**Background**

Many photographers still use 35 mm reflex cameras with the M42 screw mount and want a short telephoto lens for portraits and distant subjects. The bodies come from many makers, and some have no linkage to the lens. We want a manual 135 mm lens that works on all of them.

**Goals**
- Focal length 135 mm; apertures from f/4 to f/22 in the usual stops; focal length and f/4 within 5%.
- Focus from infinity to 1.4 m from the film or nearer, in less than one turn, with a positive stop at each end.
- The user focuses at full aperture, then reaches the chosen aperture by touch, eye at the finder.
- A polarising filter on the front must not turn during focusing.
- Focus and aperture stay where they are set, with the lens pointing up or down.

**Constraints**
- Camera: M42 x 1 female thread, 45.46 mm from seating face to film. Nothing may reach more than 5.5 mm behind the seating face. Screwed home, the index marks must be on top; a gauge of the camera's thread start exists.
- Infinity sharp within 0.05 mm at the film.
- Filters: M49 x 0.75.
- At infinity, at most 100 mm long and 65 mm across; at most 500 g.
- A firm twist of 2 N m at the end of any control's travel does no damage.
- Outdoor use from -10 to 50 °C, not in rain.
- 10,000 a year, at a works cost of at most EUR 120, glass included.

**Maker**

A lens and instrument firm with CNC lathes and mills, presses, grinding, die casting, moulding, anodising, painting, engraving and optical test benches. It buys glass, springs, fasteners, castings, rubber and electronics from regular suppliers.

**Design reasoning**

**Fitting 135 mm into 100**

Length decides the glass. A simple doublet has its principal plane 135 − 45.5 = 89.5 mm ahead of the seating face. With 4.6 mm of mount behind that face, 5.9 mm remain for the front half of the glass, its retainer and the filter thread. From the front vertex forward I need 4.5 mm alone, so a doublet is at or past the limit. I take a telephoto form: a front meniscus, a thick cemented doublet and a weak positive rear element. Its front vertex is 125.5 mm from the film. All surfaces are spherical, which suits the EUR 120. I estimate a focal length of 135.0 mm and an image 45.47 mm behind the seating face, both to be tested.

**Twenty millimetres in less than a turn**

Focusing to 1.4 m needs 16.4 mm of extension. I choose 20 mm, which reaches 1.2 m. On an ordinary 1 mm thread even 16.4 mm would take sixteen turns. One steep thread carrying the whole front is simple, but it turns the filter. So the head must slide without turning.

A brass helicoid ring turns in the barrel on a right-hand M46 x 1 thread. Inside it, a six-start left-hand thread of 23 mm lead drives the aluminium helicoid tube, which two keys on the mount keep from turning. The movements add up to 24 mm a turn, so 300 degrees gives 20 mm. Brass on aluminium, greased and matched in pairs, is less likely to gall than aluminium on itself.

The steep thread alone could creep under the head's weight. Each newton of axial load drives the ring with 24/2π = 3.8 N mm. At a friction of 0.12 the two threads, at mean radii of 20.1 and 22.7 mm, resist with 5.1 N mm. On that guess it holds; below 0.09 it creeps, so the grease must stay above that from -10 to 50 °C.

A 2 mm pin in the focus ring meets a lug on the barrel's rim at both ends. The ring creeps forward 0.83 mm over its travel, so the overlap of pin and lug falls from 2.3 to about 1.5 mm at the near end.

**Infinity without shims**

Shims mean measuring each lens and stocking thicknesses, and the cost target argues against both. Instead, three cone-point screws clamp the focus ring to the helicoid ring at any angle. The lens is focused on infinity, then the focus ring alone is turned to its stop and clamped. Gaps of 1.0 mm at the key screw heads and at the sleeve's skirt allow 0.7 mm of setting either way.

**An aperture found by touch**

An automatic iris needs a linkage that some bodies lack. A plain click ring makes the user count clicks. I choose a preset iris. The user pulls back the preset ring, turns its pointer to an f-number and lets go; a pin then locks it to the iris ring. The two turn together from full opening to a stop.

Twelve blades of 0.05 mm spring steel close from 21 mm to 3.8 mm as a control ring turns 75.5 degrees. I estimate an entrance pupil of 33.2 mm, so f/4.07. The iris ring moves the control ring through a drive screw. Its slot in the cell runs 1.5 degrees past both stops, so a hard twist never reaches the blades.

Three sprung plungers push the preset ring forward: 3 × 0.86 N/mm × 2.5 mm = 6.5 N. A wave washer pushes the iris ring back with an estimated 10 N. The rubbing faces then carry 10 + 3.5 + 6.5 = 20 N, which at 21.5 mm and a friction of 0.12 gives a drag of 0.05 N m.

**Nested rings, thin walls**

The 37 mm glass sits in a cell 41 mm across. Around it lie the iris ring, a 51 mm sleeve and the focus ring, 57.5 mm over its grip. That leaves tube walls down to 0.8 mm, so they are turned. Die casting would need a tool for each ring, and the threads and seats would still be turned; at this volume and price I prefer one family of parts from bar and tube.

Apart from the two brass rings, they are 6061-T6 aluminium. The sleeve alone is about 17.2 cm³: 46 g in aluminium, 146 g in brass. That one change would take the estimated 425 g past 500. Outer parts are polished, inner ones black. The bores of baffle, mount and cell have flare grooves 0.25 mm deep against stray light.

The brass control ring is turned and slotted, and the keys are milled from brass bar. Blades, circlip and washer are stamped from spring steel. Blade pins are headed from brass wire, which can be riveted. Glass, standard screws and pins, and plungers are bought; the drive screw is headed and the springs are coiled to order.

At -10 °C the cell closes on the 37 mm glass by 16 × 10⁻⁶ × 37 × 30 = 0.018 mm. I give 0.05 mm of play on diameter, so 0.03 remains.

**Putting it together**

1. Rivet the pins to the blades. Lay the blades in the pivot seat on the bench, the last tucked under the first, and lower the control ring over them.
2. Lower the cell over the iris. Fit seat screw, circlip and drive screw, then the glass with its spacer and retainers.
3. From the front fit the iris and preset rings, washer and collar; from the rear, the sleeve with its plungers.
4. Run the helicoid ring into the barrel and the tube into the ring at the marked start (the marks aren't in the model yet). Screw the keys to the mount in a gauge, fit the mount, then the focus ring.
5. Put the head into the tube over its locating pin, and draw it tight with the baffle tube from the rear. Set infinity and lacquer the screws.

**Does it hold?**

The twist of 2 N m decides the pins. The preset stop pin is the worst: 2 N m at 23.7 mm is 84 N, acting 2.4 mm from the ring, so 202 N mm on a 2 mm pin gives 258 MPa. Its steel yields near 400. Twisting the head at the near limit puts 54 N on each key, 22.6 mm from its foot, and bends it with 110 MPa. I count on 170 MPa for the brass.

- Focal length and f/4 within 5%: estimated 135.0 mm and f/4.07; to be tested. f/22: met by the 3.8 mm opening.
- Near focus 1.4 m: met, 1.2 m. Less than a turn with stops: met, 300 degrees.
- Aperture by touch: met, six presets. Filter does not turn: met, apart from 0.05 mm of play at each key flank.
- Settings stay: aperture met on paper, focus not shown until the grease is chosen; drag to be tested.
- M42 mount: met, reaching 4.6 of the allowed 5.5 mm behind the face. Index on top: met if the mount's holes are drilled to the gauge. M49 x 0.75: met.
- Infinity within 0.05 mm: to be tested on a collimator. The end play of 0.03 mm in each thread adds up to 0.06, so the pairs must be matched closer; the drift with heat is still to be worked out.
- Length 89.1 mm of 100, diameter 57.5 mm of 65: met. Mass: about 425 g of 500, to be weighed.
- 2 N m: met for strength.
- Temperature: glass play met; grease to be tested.
- 10,000 a year: the processes suit it. EUR 120: not costed; glass quotes and machining times are needed before release. Spherical glass, shimless setting and turned rings serve it.

Some weak spots stay open. Friction alone holds the lens on the camera, so a hard twist at a stop can start to unscrew it. There are no seals; overlapping rings and grease only slow dust. The buyer has yet to say whether these two will do. The glass must be of precision grade or matched in sets to stay within the infinity setting. Over its tolerances the washer may give only 6.5 N, which just balances the plungers, so it must be made stiffer. The barrel's rear lip thins to 0.15 mm at its edge and will dent if knocked before the mount is in; a smaller bevel has to thicken it.

design.py (build123d, millimetres) builds the pieces and their assembly, and ends with product, the parts list, where each made piece names the folder of its shop programs. Its other words: bodies: what moves as one, the first standing still; joins: how the copies of a body hold; joints: a tree, each at 0 in the pose drawn; after: joints that move first; holds_by: the pair that keeps a setting, or hand, or load; stops: copies that meet at the end of a range; loops: pins that close a linkage; couples: gears, screws, belts and cables; followers: pushed along until they touch; springs: their two ends; order: each copy with the way it comes from, and how far; show: about six seconds of the product at work; stands: false if it is held, hung or bolted down; mounted: what a wall, door or bench holds; along: threaded on before the wire is fixed; part_of: the larger machine; yearly: how many are made in a year; spec: the ratings, loads, sizes and flows of such a product; turn: leaves its place by turning. Part 1 of 2:

FILE: design.py
"""Telephoto lens 135 mm f/4 with an M42 screw mount, helicoid focusing and a twelve-blade preset iris.

Pieces are built on the optical axis z, which runs forward from the seating face. Angles count from the top,
clockwise as seen from the camera. A turned piece has an outside contour and a bore, each a list of
(diameter, z) or (diameter, z, chamfer) from rear to front.
"""
from math import asin, atan2, ceil, cos, degrees, dist, radians, sin, sqrt, tan

from build123d import *


SLIDE, RUN, SLIP = 0.1, 0.06, 0.04  # taken off the shaft of a short slide, of a running fit and of a register
EDGE, SMALL_EDGE = 0.3, 0.2
THREAD_PLAY, CREST_PLAY = 0.06, 0.02  # off the pitch diameter and the crest of turned male threads, to run free after anodising
FINE, RELIEF_W, RELIEF_DEPTH = 0.5, 1.2, 0.4  # retainer and baffle threads
M2, M1_6, SET_SCREW_L, SEAT_SCREW_L, KEY_SCREW_L = 2, 1.6, 4, 3, 5  # every screw and threaded ring is locked with lacquer
PIN_D, LOCK_D, PIN_L, PIN_RIDGES = 2, 1.5, 6, 0.1  # grooved pins, whose ridges bite in drilled holes
SIDE_SCREWS, HEAD_SCREWS, UNDERSIDE = (60, 180, 300), (0, 120, 240), 180
DIMPLE, DRAW, POINT_D = 0.8, 0.1, 0.4  # a set screw's cone meets its dimple or groove off centre, and draws the piece onto its shoulder
POINT_DEPTH = DIMPLE - DRAW - POINT_D / 2
INDEX = 56.5  # angle of the focus and aperture index
TICK_DEPTH, INDEX_L = 0.2, 6

# Mount: M42 x 1 - 6g camera thread, seating face 45.46 from the film. Its holes are timed to the thread's start, in a bush
# that copies the camera's flange: screwed home, the lens has its index on top
MOUNT_THREAD, MOUNT_PITCH, MOUNT_RELIEF_D, MOUNT_RELIEF = 42, 1, 40.6, 1.5
MOUNT_REAR, MOUNT_THREAD_REAR, MOUNT_NOSE_D = -4.6, -4.2, 39.6
MOUNT_BORE, FLANGE_D = 33.7, 49.5
FLANGE_T, REGISTER_D, MOUNT_FRONT, MOUNT_SCREW_Z, TAP_DEPTH = 1.2, 46.2, 6, 3.8, 3.6

# Barrel
BARREL_D, BARREL_REAR_D, BARREL_REAR, BARREL_BEVEL = 51, 49.9, 0.1, 1
DEPTH_STOPS, BLUR, DEPTH_TICK_L = (8, 16, 22), 0.06, 3.5  # depth-of-field scale: f-numbers and circle of confusion
CREEP_THREAD, CREEP_PITCH, CREEP_REAR, BARREL_FRONT = 46, 1, 8.5, 18.8  # fine thread of the helicoid ring
LUG_H, LUG_BORE = 2.6, 46.6  # focus stop
SINK_D, SINK_R, SCREW_HOLE = 4.5, 25.35, 2.2  # countersinks of the mount screws

# Guide keys, matt black toward the light: at the near limit a twist of 2 N m on the head bends them with 110 MPa
KEY_ANGLES, KEYWAY_W, KEYWAY_R = (90, 270), 7, 17.5
KEY_W, KEY_R, KEY_T, KEY_TIP, KEY_ROOT, KEY_LEAD = KEYWAY_W - SLIDE, KEYWAY_R + 0.2, 1.4, 37.5, 1.5, 0.6
FOOT_W, FOOT_H, FOOT_T, KEY_HOLE = 17, 3.5, 2, 1.8
KEY_SCREW_X, KEY_SCREW_Y, KEY_L = KEY_R + FOOT_H / 2, 6.7, KEY_TIP - MOUNT_FRONT

# Helicoid: trapezoidal, six starts, left-handed; the fine thread adds to its lead. Both are matched in pairs
# to 0.03 of end play and run in damping grease
LEAD, STARTS, FLANK = 23, 6, 15
HELIX_MAJOR, HELIX_MINOR, HELIX_CLEAR, FLANK_PLAY = 41, 39.4, 0.1, 0.015
HELIX_REAR, HELIX_FRONT, NUT_REAR, TUBE_FRONT = 10.6, 39, 25, 40
RING_D, RING_RECESS_D, CREEP_FRONT, RING_SHOULDER_W, TUBE_BORE, TUBE_SHOULDER = 44.8, 41.6, 17.7, 1.2, 33.4, 26
HELIX_PITCH = LEAD / STARTS
GROOVE_FLOOR_W = round(HELIX_PITCH / 2 + FLANK_PLAY - ((HELIX_MAJOR - HELIX_MINOR) / 2 + HELIX_CLEAR) * tan(radians(FLANK)), 2)
FOCAL, TRAVEL, FOCUS_TURN = 135, LEAD + CREEP_PITCH, 300
STROKE = TRAVEL * FOCUS_TURN / 360  # 20, for a near limit of 1.2 m

# Focus ring: clamped against the helicoid ring's shoulder at any angle, which sets infinity within 0.7 either way
SCALE_REAR, SCALE_D, SCALE_FRONT_D, FOCUS_BORE = 17.7, 53, 54.6, 51.4
GRIP_REAR, GRIP_FRONT, GRIP_D = 35.3, 43, 57.5
SCALLOPS, SCALLOP_FLOOR, SCALLOP_R, SERRATIONS, SERRATION_PITCH = 12, 27.5, 32, 10, 1
METRES, SCALE_TICK_L = (1.2, 1.3, 1.5, 1.7, 2, 2.5, 3, 3.5, 4, 5, 7, 10, 15, 30), 2.5
NOSE_D, NOSE_FRONT, RIB_REAR, RIB_FRONT = 53.6, 48.5, 21.7, 26.2
FOCUS_PIN_R, FOCUS_PIN_ANGLE, FOCUS_PIN_OUT = 24.3, 210, 2.6  # meets one flank of the barrel's lug at infinity, the other at 1.2 m
CLAMP_Z = (RIB_REAR + RIB_FRONT) / 2

# Baffle tube: tightened to 4 N m, it also draws the lens cell against the helicoid tube
BAFFLE_D, BAFFLE_BORE, BAFFLE_REAR = 33, 30.5, -3.2
BAFFLE_SLOT_ANGLE, SPANNER_W, SPANNER_DEPTH = 47, 1.5, 1
BAFFLE_THREAD, BAFFLE_THREAD_REAR, SPIGOT_D = 31, 17, 31.4
HEAD_PIN_R, HEAD_PIN_OUT, HEAD_SLOT_W = 17.7, 2, PIN_D + SLIDE  # a pin in the helicoid tube keys the cell to it

# Glass, ground to order. Its faces as (radius, z of the vertex): focal length 135.0, image 45.47 behind the seating face.
# Achromatic: over the middle zone at f/4, red, yellow and blue focus within 0.11 of each other
FRONT_FACES = ((236, 75.5), (52, 80))  # crown SK2, n = 1.60738, V = 56.7
DOUBLET_FACES = ((23.2, 57.5), (31.6, 75))  # biconvex crown BK7 (1.51680, 64.2), 14 thick, cemented at R800 to biconcave flint BASF2 (1.66446, 36.0)
REAR_FACES = ((263, 18.5), (104, 21))  # flint SF10, n = 1.72825, V = 28.4
GLASS_D, GLASS_CLEAR, DOUBLET_CLEAR, REAR_GLASS_D, REAR_CLEAR, GLASS_PLAY = 37, 35, 26, 25, 23, 0.05

# Lens cell
CELL_REAR, CELL_FRONT = 15, 80.2
CELL_NOSE_D, CELL_THREAD_REAR, CELL_THREAD_END, SPIGOT_REAR = 30.3, 19.5, 25, 27
CELL_D, SLEEVE_SEAT_D, SLEEVE_SEAT_FRONT, SLEEVE_SCREW_Z = 41, 39.6, 44.9, 42.6
WAIST_D, WAIST_REAR, WAIST_L = 40.5, 53, 20  # the iris ring runs on the two lands beside the waist
FRONT_THREAD, FRONT_THREAD_END, REAR_THREAD, REAR_THREAD_END = 38, 76, 26, 18.6
FRONT_RETAINER_FACE, REAR_RETAINER_FACE = CELL_FRONT - 0.3, CELL_REAR + 0.3

# Flare grooves break up stray light in the bores that face the film: (bore, z of the first, how many)
FLARE_PITCH, BAFFLE_FLARE = 0.5, (BAFFLE_BORE, -2, 36)
MOUNT_FLARE, CELL_FLARE = (MOUNT_BORE, -3, 17), (REAR_CLEAR, 22, 45)

# Iris: each blade leans on the one before it, pivot lowest and driven end on top, and flexes over it in closing
F_NUMBERS = (4, 5.6, 8, 11, 16, 22)
BLADES, BLADE_T, BLADE_W, BLADE_SPAN, BLADE_LEAN = 12, 0.05, 5.5, 142, 1.6
OPEN_D, IRIS_BORE, IRIS_CLEAR, IRIS_FLOOR = 21, 34, 21.6, 45.3
PIVOT_D, PIVOT_L, PIVOT_HOLE, TAIL_D, RIVET_HEAD_T = 1.2, 1.3, 1.3, 0.8, 0.05
SEAT_T, CHAMBER_H, CHAMBER_D, CONTROL_T, SLOT_DEPTH = 2, 0.9, 32.4, 3.6, 1.5
CLIP_GROOVE_D, CLIP_GROOVE_W = 35, 0.7
CLIP_D, CLIP_W, CLIP_T, CLIP_GAP, CLIP_HOLE = CLIP_GROOVE_D + 0.3, 2.4, 0.6, 7, 1  # free size: it presses on the groove's floor
DRIVE_ANGLE, DRIVE_D, DRIVE_L, DRIVE_THREAD_L, DRIVER_W, DRIVER_DEPTH = 90, 2.5, 5, 2.5, 0.5, 0.7
DRIVE_FLAT_R, DRIVE_SINK, OVERRUN = 16.75, 2.1, 1.5  # the drive screw moves only the blades: its slot runs on past the iris ring's stops
PIVOT_R = (OPEN_D + BLADE_W) / 2
BLADE_Z = IRIS_FLOOR + SEAT_T + CHAMBER_H / 2
SEAT_SCREW_Z = IRIS_FLOOR + SEAT_T / 2 + DRAW
CONTROL_REAR = IRIS_FLOOR + SEAT_T + CHAMBER_H
CLIP_GROOVE = CONTROL_REAR + CONTROL_T + 0.05
DRIVE_Z, DRIVE_SLOT_W = CONTROL_REAR + CONTROL_T / 2, DRIVE_D + 0.1
ARC_SLOT_W = DRIVE_D + 0.4  # the cell's slot only lets the drive screw pass: seat and circlip guide the control ring

# Index sleeve and front collar, each keyed to the cell by three set screws in dimples
SLEEVE_D, SLEEVE_BORE, SKIRT_BORE, SKIRT_REAR, SKIRT_FRONT = 51, 43.8, 48.6, RIB_FRONT + 1, TUBE_FRONT + 0.3
COLLAR_D, COLLAR_REAR, COLLAR_FRONT, GRUB_Z, LIP_BORE, LIP_FRONT = 51, 77, 84.5, 78.8, 38.4, 81
FILTER_THREAD, FILTER_PITCH = 49, 0.75  # M49 x 0.75 filter thread, cut over size by the thread play: 6H after anodising

# Iris ring: it carries the f-scale, on which the collar's index shows the working aperture
IRIS_GRIP_D, IRIS_GRIP_W, IRIS_GRIP_FRONT = 52.4, 5.5, COLLAR_REAR - 0.1
IRIS_GRIP_REAR = IRIS_GRIP_FRONT - IRIS_GRIP_W
GRIP_ANGLES, GRIP_SERRATIONS, GRIP_DEPTH = (DRIVE_ANGLE, DRIVE_ANGLE + 180), 13, 0.4
IRIS_HUB_D, FORK_END, RECESS_D = 43.7, DRIVE_Z + 0.5, 50
IRIS_PIN_R, IRIS_PIN_OUT = 23.5, 2.2  # its stop pin runs in a slot of the collar, from f/4 to f/22

# A split three-wave washer presses the iris ring against the sleeve's shoulder with 10 N, for a drag of 0.05 N m on grease
WAVE_D, WAVE_BORE, WAVE_GAP, WAVE_T = 44.3, 41.3, 2, 0.4
WAVE_H, WAVE_FREE = 0.8, 6  # as fitted; free, each bend is 6 degrees more and it stands 1.6 high
RECESS_FLOOR = COLLAR_REAR - WAVE_H

# Preset ring: pulled back, it comes off the iris ring's lock pin, and its pointer is turned to a tick of the f-scale.
# Let go, the two rings turn as one, until its stop pin meets the end of a slot in the sleeve
PRESET_D, KNURL_REAR, PRESET_SKIRT_D = 53.6, 66, 53
PRESET_R, PRESET_T, PULL = 23.7, 3.2, 1.8
PRESET_REAR, LAND_W, PRESET_BORE = 51.5, 2.2, 51.4  # it slides on two greased lands 14.5 apart, on the sleeve and on the hub
LOCK_OUT, LIMIT_OUT = 1.2, 3  # how far lock pin and stop pin stand out
LOCK_ANGLE, LOCK_HOLE, LOCK_SINK, LOCK_DEPTH = 0, LOCK_D + SLIDE, 2, LOCK_OUT + 0.3
LIMIT_ANGLE, LIMIT_SLOT_W, LIMIT_SLOT_DEPTH, COLLAR_SLOT_DEPTH = 142, PIN_D + 0.2, LIMIT_OUT + 0.4, IRIS_PIN_OUT - WAVE_H + 0.4
PRESET_FRONT = IRIS_GRIP_REAR - 0.05
PRESET_FLOOR = PRESET_FRONT - PRESET_T
SLEEVE_FRONT = PRESET_FLOOR - PULL

# Three plungers hold the preset ring on the lock pin with 6.5 N (11 N pulled back)
PLUNGER_ANGLES, PLUNGER_HOLE, PLUNGER_REAR = (0, 120, 240), PIN_D + SLIDE, PRESET_FLOOR - PIN_L
SPRING_D, SPRING_WIRE, SPRING_COILS, SPRING_FREE, SPRING_L = 1.9, 0.3, 20, 13, 10.5
SPRING_FLOOR = PLUNGER_REAR - SPRING_L


def extension(metres):
    """How far the glass moves out from infinity for a subject at this distance from the film."""
    free = 1000 * metres - 2 * FOCAL
    return (free - sqrt(free**2 - 4 * FOCAL**2)) / 2


def iris_turn(f_number):
    """How far the control ring turns from full opening to this f-number, to half a degree."""
    swing = 2 * asin(OPEN_D * (1 - F_NUMBERS[0] / f_number) / 4 / PIVOT_R)
    chord, lean = 2 * sin(radians(BLADE_SPAN / 2)), radians(90 - BLADE_SPAN / 2) - swing
    return round(2 * (degrees(atan2(chord * sin(lean), 1 - chord * cos(lean))) % 360 - BLADE_SPAN)) / 2


IRIS_TURN = iris_turn(F_NUMBERS[-1])  # 75.5, for an opening of 21 down to 3.8
PRESETS = [IRIS_TURN - iris_turn(n) for n in F_NUMBERS]  # turn of the preset ring from f/22
DRIVE_SLOT_ENDS = (DRIVE_ANGLE - OVERRUN, DRIVE_ANGLE + IRIS_TURN + OVERRUN)
SLOT_ANGLES = [DRIVE_ANGLE + 360 * (k + 0.5) / BLADES for k in range(BLADES)]
PIVOT_ANGLES = [a - BLADE_SPAN for a in SLOT_ANGLES]


def polar(r, angle):
    return r * cos(radians(angle)), r * sin(radians(angle))


def radial(angle, r, z):
    """A place at radius r whose own z points away from the axis."""
    return Rot(0, 0, angle) * Pos(r, 0, z) * Rot(0, 90, 0)


def contour(*points):
    """The corners of a contour, with each chamfer as two points."""
    ends, corners = [(0, points[0][1]), *points, (0, points[-1][1])], []
    for before, (d, z, *size), after in zip(ends, points, ends[2:]):
        for other in (before, after) if size else ():
            share = size[0] / dist((d / 2, z), (other[0] / 2, other[1]))
            corners.append((round(d + (other[0] - d) * share, 3), round(z + (other[1] - z) * share, 3)))
        corners += [] if size else [(d, z)]
    return corners


def bore(*points):
    """A contour on the inside: its end chamfers open outward."""
    return contour((GRIP_D, points[0][1]), *points, (GRIP_D, points[-1][1]))[1:-1]


def groove(d, floor, rear, width):
    return [(d, rear), (floor, rear), (floor, rear + width), (d, rear + width)]


def flare(d, rear, count):
    """A row of flare grooves in a bore."""
    return [(d + k % 2 * FLARE_PITCH, rear + k * FLARE_PITCH / 2) for k in range(2 * count + 1)]


def dimples(d, z, angles):
    """The cones that take the points of set screws on diameter d."""
    cone = Solid.make_cone(0, 2 * DIMPLE, 2 * DIMPLE)
    return [radial(a, d / 2 - DIMPLE, z) * cone for a in angles]


def on_face(face, d):
    """z of a polished face at diameter d."""
    radius, vertex = face
    return round(vertex - radius + sqrt(radius**2 - d**2 / 4), 2)


def seat(face, outer, inner):
    """The cone that bears on the rim of a polished face."""
    return [(outer, on_face(face, outer)), (inner, on_face(face, inner))]


def section(outside, inside=()):
    """Half the section of a turned piece."""
    with BuildSketch(Plane.XZ) as half:
        Polygon(*dict.fromkeys((d / 2, z) for d, z in [*outside, *inside[::-1]]), align=None)
    return half.sketch


def ticks(d, z, angles):
    """Cross-sections of engraved vee lines on diameter d."""
    with BuildSketch(Plane.XY.offset(z)) as vees:
        with Locations(*[Rot(0, 0, a) * Pos(d / 2 - TICK_DEPTH, 0) for a in angles]):
            Polygon((0, 0), (1, -1), (1, 1), align=None)
    return vees.sketch


def serrations(roots, angles, z):
    """Cross-sections of a patch of vee grooves, at each of these angles."""
    with BuildSketch(Plane.XY.offset(z)) as vees:
        with Locations(*[Rot(0, 0, a) * Pos(*root) for a in angles for root in roots]):
            Polygon((0, 0), (2, -2), (2, 2), align=None)
    return vees.sketch


def across(count):
    """The places of so many serrations across their patch."""
    return [SERRATION_PITCH * (k - (count - 1) / 2) for k in range(count)]


def notch(angle, floor, end, width):
    """The outline of a slot that comes from the rear, with the centre of its round end at z = end."""
    with BuildSketch(Plane(radial(angle, floor, end))) as slot:
        SlotCenterPoint((2 * width, 0), (0, 0), width)
    return slot.sketch


def stop_slot(r, z):
    """The outline of an arc slot for a stop pin."""
    with BuildSketch(Plane.XY.offset(z)) as slot:
        SlotArc(CenterArc((0, 0), r, LIMIT_ANGLE, IRIS_TURN), LIMIT_SLOT_W)
    return slot.sketch


def helix_grooves(floor_d, rear, front, phase):
    """The grooves of all starts, a turn at a time. At angle 0 the middle of one lies at z = phase."""
    mean, floor = (HELIX_MAJOR + HELIX_MINOR) / 4, floor_d / 2
    mouth = mean + (1 if floor < mean else -1)
    narrow, wide = GROOVE_FLOOR_W / 2, GROOVE_FLOOR_W / 2 + abs(mouth - floor) * tan(radians(FLANK))
    with BuildPart() as turn:
        with BuildSketch(Plane.XZ):
            Polygon((floor, -narrow), (mouth, -wide), (mouth, wide), (floor, narrow), align=None)
        sweep(path=Helix(LEAD, LEAD, mean, lefthand=True), is_frenet=True)
    first, last = ceil((rear - LEAD - wide - phase) / HELIX_PITCH), ceil((front + wide - phase) / HELIX_PITCH)
    return [Pos(0, 0, phase + k * HELIX_PITCH) * turn.part for k in range(first, last)]


MOUNT = (contour((MOUNT_NOSE_D, MOUNT_REAR, SMALL_EDGE), (MOUNT_NOSE_D, MOUNT_THREAD_REAR), (MOUNT_THREAD, MOUNT_THREAD_REAR, 0.7),
                 (MOUNT_THREAD, -MOUNT_RELIEF), (MOUNT_RELIEF_D, -MOUNT_RELIEF), (MOUNT_RELIEF_D, 0), (FLANGE_D, 0),
                 (FLANGE_D, FLANGE_T, SMALL_EDGE), (REGISTER_D - SLIP, FLANGE_T), (REGISTER_D - SLIP, MOUNT_FRONT, EDGE)),
         bore((MOUNT_BORE, MOUNT_REAR, 0.6), *flare(*MOUNT_FLARE), (MOUNT_BORE, MOUNT_FRONT, SMALL_EDGE)))
KEY_SCREWS = [Rot(0, 0, a) * Pos(KEY_SCREW_X, y, MOUNT_FRONT) for a in KEY_ANGLES for y in (-KEY_SCREW_Y, KEY_SCREW_Y)]


def make_mount():
    with BuildPart() as mount:
        revolve(section(*MOUNT), Axis.Z)
        with Locations(*[radial(a, REGISTER_D / 2, MOUNT_SCREW_Z) for a in SIDE_SCREWS]):
            Hole(M2 / 2, TAP_DEPTH + 0.6)
        with Locations(*KEY_SCREWS):
            Hole(M1_6 / 2, TAP_DEPTH + 0.6)
    return mount.part


BARREL = (contour((BARREL_REAR_D, BARREL_REAR), (BARREL_D, BARREL_BEVEL), (BARREL_D, BARREL_FRONT + LUG_H)),
          bore((FLANGE_D + 0.1, BARREL_REAR), (FLANGE_D + 0.1, FLANGE_T), (REGISTER_D, FLANGE_T, EDGE), (REGISTER_D, CREEP_REAR - 0.1),
               (CREEP_THREAD, CREEP_REAR), (CREEP_THREAD, BARREL_FRONT), (LUG_BORE, BARREL_FRONT), (LUG_BORE, BARREL_FRONT + LUG_H)))
PIN_REACH = degrees(asin(PIN_D / 2 / FOCUS_PIN_R))
LUG_FLANKS = (FOCUS_PIN_ANGLE - PIN_REACH, FOCUS_PIN_ANGLE + FOCUS_TURN + PIN_REACH)
DEPTH_TICKS = sorted(INDEX + side * n * BLUR * 360 / TRAVEL for n in DEPTH_STOPS for side in (-1, 1))


def make_barrel():
    with BuildPart() as barrel:
        revolve(section(*BARREL), Axis.Z)
        with BuildSketch(Plane.XY.offset(BARREL_FRONT)):  # the rim is cut down to the stop lug
            Circle(BARREL_D)
            Polygon((0, 0), *[polar(BARREL_D, a) for a in LUG_FLANKS[::-1]], align=None, mode=Mode.SUBTRACT)
        extrude(amount=LUG_H, mode=Mode.SUBTRACT)
        with Locations(*[radial(a, SINK_R, MOUNT_SCREW_Z) for a in SIDE_SCREWS]):
            CounterSinkHole(SCREW_HOLE / 2, SINK_D / 2, 3, 90)
        extrude(ticks(BARREL_D, BARREL_FRONT, [INDEX]), -INDEX_L, mode=Mode.SUBTRACT)
        extrude(ticks(BARREL_D, BARREL_FRONT, DEPTH_TICKS), -DEPTH_TICK_L, mode=Mode.SUBTRACT)
    return barrel.part


def make_guide_key():
    with BuildPart() as key:
        with BuildSketch(Plane.YZ.offset(KEY_R)) as tee:
            Rectangle(FOOT_W, FOOT_T, align=(Align.CENTER, Align.MIN))
            Rectangle(KEY_W, KEY_L, align=(Align.CENTER, Align.MIN))
            fillet(tee.vertices().group_by(Axis.Y)[1].sort_by(Axis.X)[1:3], KEY_ROOT)
            chamfer(tee.vertices().group_by(Axis.Y)[-1], KEY_LEAD)
        extrude(amount=KEY_T)
        with Locations((KEY_SCREW_X, 0, FOOT_T / 2)):
            Box(FOOT_H, FOOT_W, FOOT_T)
        with Locations((KEY_SCREW_X, -KEY_SCREW_Y, FOOT_T), (KEY_SCREW_X, KEY_SCREW_Y, FOOT_T)):
            Hole(KEY_HOLE / 2)
    return key.part


RING_RELIEF = (CREEP_THREAD - 1.5, CREEP_FRONT, RIB_REAR - RING_SHOULDER_W - CREEP_FRONT)
VEE_D, VEE_Z = RING_D - SLIP - 2 * DIMPLE + POINT_D, CLAMP_Z - DRAW
VEE = [(RING_D - SLIP, VEE_Z - DIMPLE), (VEE_D, VEE_Z - POINT_D / 2), (VEE_D, VEE_Z + POINT_D / 2), (RING_D - SLIP, VEE_Z + DIMPLE)]
HELICOID_RING = (contour((CREEP_THREAD, HELIX_REAR, 0.6), *groove(CREEP_THREAD, *RING_RELIEF), (CREEP_THREAD, RIB_REAR),
                         (RING_D - SLIP, RIB_REAR), *VEE, (RING_D - SLIP, HELIX_FRONT, EDGE)),
                 bore((RING_RECESS_D, HELIX_REAR, EDGE), (RING_RECESS_D, NUT_REAR), (HELIX_MINOR, NUT_REAR), (HELIX_MINOR, HELIX_FRONT, EDGE)))


def make_helicoid_ring():
    with BuildPart() as ring:
        revolve(section(*HELICOID_RING), Axis.Z)
        for turn in helix_grooves(HELIX_MAJOR + HELIX_CLEAR, NUT_REAR, HELIX_FRONT, HELIX_FRONT - HELIX_PITCH / 2):
            add(turn, mode=Mode.SUBTRACT)
    return ring.part

HELICOID_TUBE = (contour((HELIX_MAJOR, HELIX_REAR, EDGE), (HELIX_MAJOR, TUBE_FRONT, EDGE)),
                 bore((TUBE_BORE, HELIX_REAR, EDGE), (TUBE_BORE, TUBE_SHOULDER), (SPIGOT_D, TUBE_SHOULDER), (SPIGOT_D, TUBE_FRONT, EDGE)))


def make_helicoid_tube():
    with BuildPart() as tube:
        revolve(section(*HELICOID_TUBE), Axis.Z)
        for turn in helix_grooves(HELIX_MINOR - HELIX_CLEAR, HELIX_REAR, TUBE_FRONT, HELIX_FRONT):
            add(turn, mode=Mode.SUBTRACT)
        with BuildSketch(Plane.XY.offset(HELIX_REAR)):
            with PolarLocations(KEYWAY_R, len(KEY_ANGLES), KEY_ANGLES[0]):
                Rectangle(KEY_W, KEYWAY_W, align=(Align.MIN, Align.CENTER))
        extrude(amount=TUBE_FRONT - HELIX_REAR, mode=Mode.SUBTRACT)
        with Locations((*polar(HEAD_PIN_R, UNDERSIDE), TUBE_FRONT)):
            Hole(PIN_D / 2, PIN_L - HEAD_PIN_OUT)
    return tube.part


FOCUS_RING = (contour((SCALE_D, SCALE_REAR), (SCALE_FRONT_D, GRIP_REAR), (GRIP_D, GRIP_REAR, SMALL_EDGE), (GRIP_D, GRIP_FRONT, SMALL_EDGE),
                      (NOSE_D, GRIP_FRONT), (NOSE_D, NOSE_FRONT, EDGE)),
              bore((FOCUS_BORE, SCALE_REAR), (FOCUS_BORE, RIB_REAR), (RING_D, RIB_REAR, SMALL_EDGE), (RING_D, RIB_FRONT),
                   (FOCUS_BORE, RIB_FRONT), (FOCUS_BORE, NOSE_FRONT, SMALL_EDGE)))
SCALLOP_ANGLES = range(0, 360, 360 // SCALLOPS)
SCALLOP_ROOTS = [(SCALLOP_FLOOR + SCALLOP_R - sqrt(SCALLOP_R**2 - y**2), y) for y in across(SERRATIONS)]
SCALE_TICKS = [INDEX, *(INDEX - extension(m) * 360 / TRAVEL for m in METRES)]
SCALE_TAPER = (SCALE_FRONT_D - SCALE_D) / 2 / (GRIP_REAR - SCALE_REAR)


def make_focus_ring():
    with BuildPart() as ring:
        revolve(section(*FOCUS_RING), Axis.Z)
        extrude(serrations(SCALLOP_ROOTS, SCALLOP_ANGLES, GRIP_REAR), GRIP_FRONT - GRIP_REAR, mode=Mode.SUBTRACT)
        for angle in SCALE_TICKS:
            extrude(ticks(SCALE_D, SCALE_REAR, [angle]), SCALE_TICK_L, dir=(*polar(SCALE_TAPER, angle), 1), mode=Mode.SUBTRACT)
        with Locations(*[radial(a, SCALE_FRONT_D / 2, CLAMP_Z) for a in SIDE_SCREWS]):
            Hole(M2 / 2, (GRIP_D - RING_D) / 2)
        with Locations((*polar(FOCUS_PIN_R, FOCUS_PIN_ANGLE), RIB_REAR)):
            Hole(PIN_D / 2, PIN_L - FOCUS_PIN_OUT)
    return ring.part


BAFFLE = (contour((BAFFLE_D, BAFFLE_REAR, 0.1), (BAFFLE_D, TUBE_SHOULDER, 0.1)),
          bore((BAFFLE_BORE, BAFFLE_REAR, SMALL_EDGE), *flare(*BAFFLE_FLARE), (BAFFLE_BORE, BAFFLE_THREAD_REAR),
               (BAFFLE_THREAD, BAFFLE_THREAD_REAR), (BAFFLE_THREAD, TUBE_SHOULDER)))


def make_slotted_ring(contours, face):
    """A threaded ring with two spanner slots in the face at this z."""
    with BuildPart() as ring:
        revolve(section(*contours), Axis.Z)
        with Locations((0, 0, face)):
            Box(GRIP_D, SPANNER_W, 2 * SPANNER_DEPTH, mode=Mode.SUBTRACT)
    return ring.part


def make_baffle_tube():
    return make_slotted_ring(BAFFLE, BAFFLE_REAR)


BAFFLE_RELIEF = (BAFFLE_THREAD - 2 * RELIEF_DEPTH, CELL_THREAD_END, SPIGOT_REAR - CELL_THREAD_END)
WAIST = (WAIST_D, WAIST_REAR, WAIST_L)
REAR_SEAT, DOUBLET_SEAT = seat(REAR_FACES[1], REAR_GLASS_D + GLASS_PLAY, REAR_CLEAR), on_face(DOUBLET_FACES[0], DOUBLET_CLEAR)
CELL = (contour((CELL_NOSE_D, CELL_REAR, SMALL_EDGE), (CELL_NOSE_D, CELL_THREAD_REAR), (BAFFLE_THREAD, CELL_THREAD_REAR + RELIEF_DEPTH),
                *groove(BAFFLE_THREAD, *BAFFLE_RELIEF), (SPIGOT_D - SLIP, SPIGOT_REAR + RELIEF_DEPTH), (SPIGOT_D - SLIP, TUBE_FRONT),
                (SLEEVE_SEAT_D - SLIP, TUBE_FRONT, EDGE), (SLEEVE_SEAT_D - SLIP, SLEEVE_SEAT_FRONT),
                (CELL_D - RUN, SLEEVE_SEAT_FRONT), *groove(CELL_D - RUN, *WAIST), (CELL_D - RUN, CELL_FRONT, EDGE)),
        bore((REAR_THREAD, CELL_REAR), (REAR_THREAD, REAR_THREAD_END), (REAR_GLASS_D + GLASS_PLAY, REAR_THREAD_END), *REAR_SEAT,
             *flare(*CELL_FLARE), (REAR_CLEAR, IRIS_FLOOR), (IRIS_BORE, IRIS_FLOOR), *groove(IRIS_BORE, CLIP_GROOVE_D, CLIP_GROOVE, CLIP_GROOVE_W),
             (IRIS_BORE, DOUBLET_SEAT), (GLASS_D + GLASS_PLAY, DOUBLET_SEAT), (GLASS_D + GLASS_PLAY, FRONT_THREAD_END),
             (FRONT_THREAD, FRONT_THREAD_END), (FRONT_THREAD, CELL_FRONT)))
CELL_WALL = (CELL_D - IRIS_BORE) / 2
CELL_DIMPLES = ((SLEEVE_SEAT_D - SLIP, SLEEVE_SCREW_Z + DRAW), (CELL_D - RUN, GRUB_Z - DRAW))
HEAD_SLOT_FLOOR, HEAD_SLOT_END = HEAD_PIN_R - PIN_D / 2 - EDGE, TUBE_FRONT + HEAD_PIN_OUT + EDGE


def make_lens_cell():
    with BuildPart() as cell:
        revolve(section(*CELL), Axis.Z)
        with BuildSketch(Plane.XZ.rotated((0, 0, DRIVE_SLOT_ENDS[0]))):  # arc slot for the drive screw
            with Locations(((CELL_D + IRIS_BORE) / 4, DRIVE_Z)):
                Rectangle(CELL_WALL + 1, ARC_SLOT_W)
        revolve(axis=Axis.Z, revolution_arc=IRIS_TURN + 2 * OVERRUN, mode=Mode.SUBTRACT)
        with Locations(*[radial(a, CELL_D / 2, DRIVE_Z) for a in DRIVE_SLOT_ENDS]):
            Hole(ARC_SLOT_W / 2, CELL_WALL + 0.5)
        with Locations(radial(UNDERSIDE, CELL_D / 2, SEAT_SCREW_Z)):
            Hole(M1_6 / 2, CELL_WALL + 0.5)
        extrude(notch(UNDERSIDE, HEAD_SLOT_FLOOR, HEAD_SLOT_END, HEAD_SLOT_W), CELL_WALL + 1, mode=Mode.SUBTRACT)
        for d, z in CELL_DIMPLES:
            add(dimples(d, z, HEAD_SCREWS), mode=Mode.SUBTRACT)
    return cell.part


SPACER_CONE, SPACER_FRONT = seat(DOUBLET_FACES[1], GLASS_D - 0.4, GLASS_CLEAR), on_face(FRONT_FACES[0], GLASS_CLEAR)
SPACER = (contour(SPACER_CONE[0], (GLASS_D, SPACER_CONE[0][1]), (GLASS_D, SPACER_FRONT)), bore(*SPACER_CONE, (GLASS_CLEAR, SPACER_FRONT)))


def make_spacer():
    with BuildPart() as spacer:
        revolve(section(*SPACER), Axis.Z)
    return spacer.part


FRONT_RETAINER_REAR, REAR_RETAINER_FRONT = on_face(FRONT_FACES[1], GLASS_D), on_face(REAR_FACES[0], REAR_CLEAR)
FRONT_RETAINER = (contour((FRONT_THREAD, FRONT_RETAINER_REAR, EDGE), (FRONT_THREAD, FRONT_RETAINER_FACE, EDGE)),
                  bore(*seat(FRONT_FACES[1], GLASS_D, GLASS_CLEAR), (GLASS_CLEAR, FRONT_RETAINER_FACE, EDGE)))
REAR_RETAINER = (contour((REAR_THREAD, REAR_RETAINER_FACE, EDGE), (REAR_THREAD, REAR_RETAINER_FRONT, EDGE)),
                 bore((REAR_CLEAR, REAR_RETAINER_FACE, 0.5), (REAR_CLEAR, REAR_RETAINER_FRONT)))


def make_front_retainer():
    return make_slotted_ring(FRONT_RETAINER, FRONT_RETAINER_FACE)


def make_rear_retainer():
    return make_slotted_ring(REAR_RETAINER, REAR_RETAINER_FACE)


PIVOT_SEAT = (contour((IRIS_BORE - SLIP, IRIS_FLOOR, EDGE), (IRIS_BORE - SLIP, CONTROL_REAR)),
              bore((IRIS_CLEAR, IRIS_FLOOR), (IRIS_CLEAR, IRIS_FLOOR + SEAT_T), (CHAMBER_D, IRIS_FLOOR + SEAT_T), (CHAMBER_D, CONTROL_REAR)))


def make_pivot_seat():
    with BuildPart() as ring:  # its rim carries the control ring clear of the blades
        revolve(section(*PIVOT_SEAT), Axis.Z)
        with Locations((0, 0, CONTROL_REAR)), PolarLocations(PIVOT_R, BLADES, PIVOT_ANGLES[0]):
            Hole(PIVOT_HOLE / 2)
        add(dimples(IRIS_BORE - SLIP, SEAT_SCREW_Z + DRAW, [UNDERSIDE]), mode=Mode.SUBTRACT)  # times the blades to the f-scale
    return ring.part


CONTROL_RING = (contour((IRIS_BORE - RUN, CONTROL_REAR, SMALL_EDGE), (IRIS_BORE - RUN, CONTROL_REAR + CONTROL_T)),
                bore((IRIS_CLEAR, CONTROL_REAR), (IRIS_CLEAR, CONTROL_REAR + CONTROL_T, 1.5)))


def make_control_ring():
    with BuildPart() as ring:
        revolve(section(*CONTROL_RING), Axis.Z)
        with BuildSketch(Plane.XY.offset(CONTROL_REAR)):
            with PolarLocations(PIVOT_R, BLADES, SLOT_ANGLES[0]):
                Rectangle(2 * BLADE_W, PIVOT_HOLE)
        extrude(amount=SLOT_DEPTH, mode=Mode.SUBTRACT)
        with Locations(radial(DRIVE_ANGLE, DRIVE_FLAT_R, DRIVE_Z)):  # the drive screw's seat; the countersink takes the end of its thread
            Box(2 * CONTROL_T, IRIS_BORE, 1, align=(Align.CENTER, Align.CENTER, Align.MIN), mode=Mode.SUBTRACT)
            CounterSinkHole(M1_6 / 2, DRIVE_SINK / 2, TAP_DEPTH + 0.6, 90)
    return ring.part


BLADE_HOLES = [polar(PIVOT_R, side * BLADE_SPAN / 2) for side in (-1, 1)]  # pivot, driven end


def make_iris_blade():
    with BuildPart() as blade:
        with BuildSketch():
            SlotArc(CenterArc((0, 0), PIVOT_R, -BLADE_SPAN / 2, BLADE_SPAN), BLADE_W)
            with Locations(*BLADE_HOLES):
                Circle(TAIL_D / 2, mode=Mode.SUBTRACT)
        extrude(amount=BLADE_T)
    return blade.part


PIN_BODY = contour((TAIL_D, 0), (PIVOT_D, 0), (PIVOT_D, PIVOT_L, 0.15), (0, PIVOT_L))
RIVET_HEAD = [(0, -BLADE_T - RIVET_HEAD_T), (TAIL_D, -BLADE_T - RIVET_HEAD_T), (PIVOT_D, -BLADE_T), (TAIL_D, -BLADE_T)]  # the next blade rides up its slope


def make_blade_pin():
    with BuildPart() as pin:
        revolve(section(RIVET_HEAD + PIN_BODY), Axis.Z)
    return pin.part


CLIP_HOLES = [(sqrt(((CLIP_D - CLIP_W) / 2) ** 2 - y**2), y) for y in (-CLIP_GAP / 2 - CLIP_W / 2, CLIP_GAP / 2 + CLIP_W / 2)]


def make_circlip():
    with BuildPart() as clip:
        with BuildSketch() as ring:
            Circle(CLIP_D / 2)
            Circle(CLIP_D / 2 - CLIP_W, mode=Mode.SUBTRACT)
            Rectangle(CLIP_D, CLIP_GAP, align=(Align.MIN, Align.CENTER), mode=Mode.SUBTRACT)
            fillet([v for v in ring.vertices() if v.X > 0], 0.4)
            with Locations(*CLIP_HOLES):
                Circle(CLIP_HOLE / 2, mode=Mode.SUBTRACT)
        extrude(amount=CLIP_T)
    return clip.part


DRIVE_SCREW = contour((0, -DRIVE_THREAD_L), (M1_6, -DRIVE_THREAD_L, SMALL_EDGE), (M1_6, 0), (DRIVE_D, 0), (DRIVE_D, DRIVE_L, 0.1), (0, DRIVE_L))


def make_drive_screw():
    with BuildPart() as screw:
        revolve(section(DRIVE_SCREW), Axis.Z)
        with Locations((0, 0, DRIVE_L)):
            Box(2 * DRIVE_D, DRIVER_W, 2 * DRIVER_DEPTH, mode=Mode.SUBTRACT)
    return screw.part


SLEEVE = (contour((SLEEVE_D, SKIRT_REAR, EDGE), (SLEEVE_D, SLEEVE_FRONT, SMALL_EDGE)),
          bore((SKIRT_BORE, SKIRT_REAR), (SKIRT_BORE, SKIRT_FRONT), (SLEEVE_SEAT_D, SKIRT_FRONT), (SLEEVE_SEAT_D, SLEEVE_SEAT_FRONT, SMALL_EDGE),
               (SLEEVE_BORE, SLEEVE_SEAT_FRONT), (SLEEVE_BORE, SLEEVE_FRONT, SMALL_EDGE)))


def make_index_sleeve():
    with BuildPart() as sleeve:  # its skirt slides in the focus ring and covers the helicoid
        revolve(section(*SLEEVE), Axis.Z)
        with Locations(*[radial(a, SLEEVE_D / 2, SLEEVE_SCREW_Z) for a in HEAD_SCREWS]):
            Hole(M2 / 2, (SLEEVE_D - SLEEVE_SEAT_D) / 2 + 1)
        with Locations(*[(*polar(PRESET_R, a), SLEEVE_FRONT) for a in PLUNGER_ANGLES]):
            Hole(PLUNGER_HOLE / 2, SLEEVE_FRONT - SPRING_FLOOR)
        extrude(stop_slot(PRESET_R, SLEEVE_FRONT), LIMIT_SLOT_DEPTH, dir=(0, 0, -1), mode=Mode.SUBTRACT)  # its far end is the preset stop
    return sleeve.part


PRESET_RELIEF = (PRESET_BORE, PRESET_REAR + LAND_W, PRESET_FLOOR - PRESET_REAR - LAND_W)
PRESET_RING = (contour((PRESET_SKIRT_D, PRESET_REAR, SMALL_EDGE), (PRESET_SKIRT_D, KNURL_REAR), (PRESET_D, KNURL_REAR + EDGE), (PRESET_D, PRESET_FRONT, SMALL_EDGE)),
               bore((SLEEVE_D + SLIDE, PRESET_REAR, SMALL_EDGE), *groove(SLEEVE_D + SLIDE, *PRESET_RELIEF)[:3],
                    (IRIS_HUB_D, PRESET_FLOOR, EDGE), (IRIS_HUB_D, PRESET_FRONT, EDGE)))
LOCK_ANGLES, POINTER = [LOCK_ANGLE - turn for turn in PRESETS], INDEX - IRIS_TURN


def make_preset_ring():
    with BuildPart() as ring:  # its raised band is diamond knurled; its skirt covers the plungers
        revolve(section(*PRESET_RING), Axis.Z)
        with Locations(*[(*polar(PRESET_R, a), PRESET_FRONT) for a in LOCK_ANGLES]):
            CounterSinkHole(LOCK_HOLE / 2, LOCK_SINK / 2, LOCK_DEPTH, 90)
        with Locations((*polar(PRESET_R, LIMIT_ANGLE), PRESET_FRONT)):
            Hole(PIN_D / 2, PRESET_T)
        extrude(ticks(PRESET_SKIRT_D, PRESET_FRONT, [POINTER]), -INDEX_L, mode=Mode.SUBTRACT)
    return ring.part


IRIS_RING = (contour((IRIS_HUB_D - SLIDE, SLEEVE_SEAT_FRONT, SMALL_EDGE), (IRIS_HUB_D - SLIDE, IRIS_GRIP_REAR),
                     (IRIS_GRIP_D, IRIS_GRIP_REAR, SMALL_EDGE), (IRIS_GRIP_D, IRIS_GRIP_FRONT, SMALL_EDGE)),
             bore((CELL_D, SLEEVE_SEAT_FRONT, SMALL_EDGE), (CELL_D, RECESS_FLOOR), (RECESS_D, RECESS_FLOOR), (RECESS_D, IRIS_GRIP_FRONT)))
IRIS_TICKS = [INDEX - iris_turn(n) for n in F_NUMBERS]
GRIP_ROOTS = [(sqrt((IRIS_GRIP_D / 2 - GRIP_DEPTH) ** 2 - y**2), y) for y in across(GRIP_SERRATIONS)]

def make_iris_ring():
    with BuildPart() as ring:  # serrated for thumb and finger; a fork in the hub takes the drive screw
        revolve(section(*IRIS_RING), Axis.Z)
        extrude(serrations(GRIP_ROOTS, GRIP_ANGLES, IRIS_GRIP_REAR), IRIS_GRIP_W, mode=Mode.SUBTRACT)
        extrude(ticks(IRIS_GRIP_D, IRIS_GRIP_REAR, IRIS_TICKS), IRIS_GRIP_W, mode=Mode.SUBTRACT)
        extrude(notch(DRIVE_ANGLE, WAIST_D / 2, FORK_END, DRIVE_SLOT_W), CELL_WALL, mode=Mode.SUBTRACT)
        with Locations((*polar(PRESET_R, LOCK_ANGLE), RECESS_FLOOR)):
            Hole(LOCK_D / 2, IRIS_GRIP_W)
        with Locations((*polar(IRIS_PIN_R, LIMIT_ANGLE), RECESS_FLOOR)):
            Hole(PIN_D / 2, PIN_L - IRIS_PIN_OUT)
    return ring.part


WAVE_BEND_X, WAVE_RISE = (WAVE_D + WAVE_BORE) / 8, WAVE_H - WAVE_T
WAVE = [(-WAVE_D / 2, WAVE_RISE), (-WAVE_BEND_X, 0), (WAVE_BEND_X, WAVE_RISE), (WAVE_D / 2, 0)]  # underside: three crests to each face


def make_wave_washer():
    with BuildPart() as washer:
        with BuildSketch(Plane.XZ):
            Polygon(*WAVE, *[(x, z + WAVE_T) for x, z in WAVE[::-1]], align=None)
        extrude(amount=WAVE_D, both=True)
        Cylinder(WAVE_D / 2, 4 * WAVE_H, rotation=(0, 0, 90), mode=Mode.INTERSECT)
        Hole(WAVE_BORE / 2)
        Box(WAVE_D, WAVE_GAP, 4 * WAVE_H, align=(Align.MIN, Align.CENTER, Align.CENTER), mode=Mode.SUBTRACT)
    return washer.part


COLLAR = (contour((COLLAR_D, COLLAR_REAR, SMALL_EDGE), (COLLAR_D, COLLAR_FRONT, EDGE)),
          bore((CELL_D, COLLAR_REAR), (CELL_D, CELL_FRONT), (LIP_BORE, CELL_FRONT), (LIP_BORE, LIP_FRONT), (FILTER_THREAD, LIP_FRONT), (FILTER_THREAD, COLLAR_FRONT)))


def make_front_collar():
    with BuildPart() as collar:  # its lip seats on the cell's front face
        revolve(section(*COLLAR), Axis.Z)
        with Locations(*[radial(a, COLLAR_D / 2, GRUB_Z) for a in HEAD_SCREWS]):
            Hole(M2 / 2, (COLLAR_D - CELL_D) / 2 + 1)
        extrude(stop_slot(IRIS_PIN_R, COLLAR_REAR), COLLAR_SLOT_DEPTH, dir=(0, 0, 1), mode=Mode.SUBTRACT)
        extrude(ticks(COLLAR_D, COLLAR_REAR, [INDEX]), INDEX_L, mode=Mode.SUBTRACT)
    return collar.part


def make_preset_spring():
    with BuildPart() as spring:
        Cylinder(SPRING_D / 2, SPRING_L, align=(Align.CENTER, Align.CENTER, Align.MIN))
        Hole(SPRING_D / 2 - SPRING_WIRE)
    return spring.part


def make_glass(faces, d, clear):
    """A meniscus with a ground rim; its hollow rear face ends in a flat at diameter clear."""
    (rear_r, rear_z), (front_r, front_z) = faces
    flat, rim = on_face(faces[0], clear), on_face(faces[1], d)
    with BuildPart() as glass:
        with BuildSketch(Plane.XZ):
            with BuildLine():
                RadiusArc((0, rear_z), (clear / 2, flat), rear_r)
                Polyline((clear / 2, flat), (d / 2 - SMALL_EDGE, flat), (d / 2, flat + SMALL_EDGE), (d / 2, rim))
                RadiusArc((d / 2, rim), (0, front_z), -front_r)
                Line((0, front_z), (0, rear_z))
            make_face()
        revolve(axis=Axis.Z)
    return glass.part


def make_standard(d, tip, head, socket=0, point=SMALL_EDGE):
    """A bought screw or pin: a shank from z = tip, the contour of its head, a socket so wide across the flats, and the chamfer of its point."""
    with BuildPart() as part:
        revolve(section(contour((0, tip), (d, tip, point), *head, (0, head[-1][1]))), Axis.Z)
        if socket:
            with BuildSketch(Plane.XY.offset(head[-1][1])):
                RegularPolygon(socket / 2, 6, major_radius=False)
            extrude(amount=-0.8, mode=Mode.SUBTRACT)
    return part.part


def make_grooved_pin(d):
    """A bought pin with its plain end at z = 0; three ridges rise from its other end to its middle."""
    with BuildPart() as pin:
        add(make_standard(d, 0, [(d, PIN_L, SMALL_EDGE)]))
        with Locations((0, 0, PIN_L / 2)), PolarLocations(d / 4 + PIN_RIDGES / 2, 3, 60):
            Cone(d / 4, d / 4 - PIN_RIDGES, PIN_L / 2 - EDGE, align=(Align.CENTER, Align.CENTER, Align.MIN))
    return pin.part


LENS = Location((0, 0, GRIP_D / 2), (-90, 0, 0)) * Rot(0, 0, -90)
BLADE_PLACES = [LENS * Rot(0, 0, a + BLADE_SPAN / 2) * Pos(0, 0, BLADE_Z) * Rot(BLADE_LEAN, 0, 0) * Pos(0, 0, -BLADE_T / 2) for a in PIVOT_ANGLES]
PIN_PLACES = (Pos(*BLADE_HOLES[0], 0) * Rot(180, 0, 0), Pos(*BLADE_HOLES[1], BLADE_T))

if __name__ == "__main__":
    key, blade, blade_pin = make_guide_key(), make_iris_blade(), make_blade_pin()
    mount_screw = make_standard(M2, -5, [(M2, -1.25), (SINK_D, 0)], 1.3)
    key_screw = make_standard(M1_6, -KEY_SCREW_L, [(M1_6, 0), (3, 0), (3, 1.6)], 1.5)
    set_screw = Pos(0, 0, SET_SCREW_L - POINT_DEPTH) * make_standard(M2, -SET_SCREW_L, [(M2, 0)], 0.9, (M2 - POINT_D) / 2)
    seat_screw = Pos(0, 0, SEAT_SCREW_L - POINT_DEPTH) * make_standard(M1_6, -SEAT_SCREW_L, [(M1_6, 0)], 0.7, (M1_6 - POINT_D) / 2)
    plunger = make_standard(PIN_D, 0, [(PIN_D, PIN_L, SMALL_EDGE)])
    stop_pin, spring = make_grooved_pin(PIN_D), make_preset_spring()
    assembly = Compound(children=[
        LENS * make_barrel(),  # Barrel-1
        LENS * make_mount(),  # Mount-1
        *[LENS * radial(a, SINK_R, MOUNT_SCREW_Z) * mount_screw for a in SIDE_SCREWS],  # Mount screw
        *[LENS * Rot(0, 0, a) * Pos(0, 0, MOUNT_FRONT) * key for a in KEY_ANGLES],  # Guide key
        *[LENS * place * Pos(0, 0, FOOT_T) * key_screw for place in KEY_SCREWS],  # Key screw
        LENS * make_helicoid_ring(),  # Helicoid ring-1
        LENS * make_focus_ring(),  # Focus ring-1
        *[LENS * radial(a, (RING_D - SLIP) / 2, CLAMP_Z) * set_screw for a in SIDE_SCREWS],  # Set screw
        LENS * Pos(*polar(FOCUS_PIN_R, FOCUS_PIN_ANGLE), RIB_REAR - FOCUS_PIN_OUT) * stop_pin,  # Stop pin-1
        LENS * make_helicoid_tube(),  # Helicoid tube-1
        LENS * Pos(*polar(HEAD_PIN_R, UNDERSIDE), TUBE_FRONT + HEAD_PIN_OUT) * Rot(180, 0, 0) * stop_pin,  # Locating pin-1
        LENS * Rot(0, 0, BAFFLE_SLOT_ANGLE) * make_baffle_tube(),  # Baffle tube-1
        LENS * make_lens_cell(),  # Lens cell-1
        LENS * make_glass(REAR_FACES, REAR_GLASS_D, REAR_CLEAR),  # Rear element-1
        LENS * make_rear_retainer(),  # Rear retainer-1
        LENS * make_glass(DOUBLET_FACES, GLASS_D, DOUBLET_CLEAR),  # Doublet-1
        LENS * make_spacer(),  # Spacer-1
        LENS * make_glass(FRONT_FACES, GLASS_D, GLASS_CLEAR),  # Front element-1
        LENS * make_front_retainer(),  # Front retainer-1
        LENS * make_pivot_seat(),  # Pivot seat-1
        LENS * radial(UNDERSIDE, (IRIS_BORE - SLIP) / 2, SEAT_SCREW_Z) * seat_screw,  # Seat screw-1
        *[place * blade for place in BLADE_PLACES],  # Iris blade
        *[place * end * blade_pin for place in BLADE_PLACES for end in PIN_PLACES],  # Blade pin
        LENS * make_control_ring(),  # Control ring-1
        LENS * Rot(0, 0, UNDERSIDE) * Pos(0, 0, CLIP_GROOVE) * make_circlip(),  # Circlip-1
        LENS * radial(DRIVE_ANGLE, DRIVE_FLAT_R, DRIVE_Z) * make_drive_screw(),  # Drive screw-1
        LENS * make_index_sleeve(),  # Index sleeve-1
        *[LENS * radial(a, (SLEEVE_SEAT_D - SLIP) / 2, SLEEVE_SCREW_Z) * set_screw for a in HEAD_SCREWS],  # Set screw
        *[LENS * Pos(*polar(PRESET_R, a), SPRING_FLOOR) * spring for a in PLUNGER_ANGLES],  # Preset spring
        *[LENS * Pos(*polar(PRESET_R, a), PLUNGER_REAR) * plunger for a in PLUNGER_ANGLES],  # Plunger
        LENS * make_preset_ring(),  # Preset ring-1
        LENS * Pos(*polar(PRESET_R, LIMIT_ANGLE), PRESET_FLOOR - LIMIT_OUT) * stop_pin,  # Stop pin-2
        LENS * make_iris_ring(),  # Iris ring-1
        LENS * Pos(*polar(PRESET_R, LOCK_ANGLE), IRIS_GRIP_REAR - LOCK_OUT) * make_grooved_pin(LOCK_D),  # Lock pin-1
        LENS * Pos(*polar(IRIS_PIN_R, LIMIT_ANGLE), RECESS_FLOOR + IRIS_PIN_OUT) * Rot(180, 0, 0) * stop_pin,  # Stop pin-3
        LENS * Pos(0, 0, RECESS_FLOOR) * make_wave_washer(),  # Wave washer-1
        LENS * make_front_collar(),  # Front collar-1
        *[LENS * radial(a, (CELL_D - RUN) / 2, GRUB_Z) * set_screw for a in HEAD_SCREWS],  # Set screw
    ])


def at(r, angle, z):
    return list((LENS * Pos(*polar(r, angle), z)).position)


def outward(angle):
    return [sin(radians(angle)), 0, cos(radians(angle))]


def copies(name, *numbers):
    return [f"{name}-{n}" for n in numbers]


def made(name, material, finish, **more):
    return {name: {"folder": name.lower().replace(" ", "_"), "material": material, "finish": finish, **more}}


def put(names, way, travel, **more):
    return {"put": names if isinstance(names, list) else [names], "from": way, "travel": travel, **more}


def side_screws(name, first, angles=SIDE_SCREWS):
    return [put(f"{name}-{first + k}", outward(a), 10) for k, a in enumerate(angles)]


def cone_screw(d, pitch, length, grams):
    thread = {"male": True, "d": d, "pitch": pitch, "from": [0, 0, 0], "to": [0, 0, (d - POINT_D) / 2 - length]}
    return {"bought": f"cone point set screw ISO 4027 M{d} x {length}", "material": "stainless steel 304", "finish": "stainless steel", "grams": grams, "threads": [thread]}


def grooved_pin(d, grams):
    return {"bought": f"grooved pin DIN 1474 {d} x {PIN_L}", "material": "free-cutting steel 11SMnPb30", "finish": "zinc steel", "grams": grams}


ALUMINIUM, BRASS, BRIGHT, BLACK = "aluminium 6061-T6", "brass C360", "polished aluminium", "black anodised"
FRONT, REAR = [0, 1, 0], [0, -1, 0]
BLADE_SETS = {f"blade {k}": [f"Iris blade-{k}", *copies("Blade pin", 2 * k - 1, 2 * k)] for k in range(1, BLADES + 1)}
PLUNGERS = dict(enumerate(PLUNGER_ANGLES, 1))

product = {
    "name": "Telephoto lens 135 mm f/4, M42 mount",
    "yearly": 10000,
    "pieces": {
        **made("Barrel", ALUMINIUM, BRIGHT),
        **made("Mount", ALUMINIUM, BLACK),
        **made("Guide key", BRASS, "matt black paint"),
        **made("Helicoid ring", BRASS, "black"),
        **made("Focus ring", ALUMINIUM, BRIGHT),
        **made("Helicoid tube", ALUMINIUM, BLACK),
        **made("Baffle tube", ALUMINIUM, "matt black paint"),
        **made("Lens cell", ALUMINIUM, BLACK),
        **made("Rear retainer", ALUMINIUM, BLACK),
        **made("Spacer", ALUMINIUM, BLACK),
        **made("Front retainer", ALUMINIUM, BLACK),
        **made("Pivot seat", ALUMINIUM, BLACK),
        **made("Iris blade", "spring steel", "blackened steel", flexible=True),
        **made("Blade pin", "brass C260", "brass", set=True),
        **made("Control ring", BRASS, "black"),
        **made("Circlip", "spring steel", "blackened steel", flexible=True),
        **made("Drive screw", "cold-heading steel C10C", "blackened steel"),
        **made("Index sleeve", ALUMINIUM, BRIGHT),
        **made("Preset spring", "stainless steel 304", "stainless steel"),
        **made("Preset ring", ALUMINIUM, BRIGHT),
        **made("Iris ring", ALUMINIUM, BRIGHT),
        **made("Wave washer", "spring steel", "blackened steel", flexible=True),
        **made("Front collar", ALUMINIUM, BRIGHT),
        "Front element": {"bought": "coated SK2 meniscus lens 37 x 4.5", "material": "glass", "finish": "clear", "grams": 12},
        "Doublet": {"bought": "coated cemented BK7 and BASF2 meniscus doublet 37 x 17.5", "material": "glass", "finish": "clear", "grams": 55},
        # The rear element is clear; only its coating reflects dark blue
        "Rear element": {"bought": "coated SF10 meniscus lens 25 x 2.5", "material": "glass", "finish": "dark blue glass", "grams": 5},
        "Mount screw": {"bought": "ISO10642 M2x5", "finish": "stainless steel"},
        "Key screw": {"bought": f"ISO4762 M1.6x{KEY_SCREW_L}"},
        "Set screw": cone_screw(M2, 0.4, SET_SCREW_L, 0.08),
        "Seat screw": cone_screw(M1_6, 0.35, SEAT_SCREW_L, 0.04),
        "Stop pin": grooved_pin(PIN_D, 0.15),
        "Locating pin": grooved_pin(PIN_D, 0.15),
        "Lock pin": grooved_pin(LOCK_D, 0.08),
        "Plunger": {"bought": f"ISO2338 {PIN_D}x{PIN_L}"},
    },
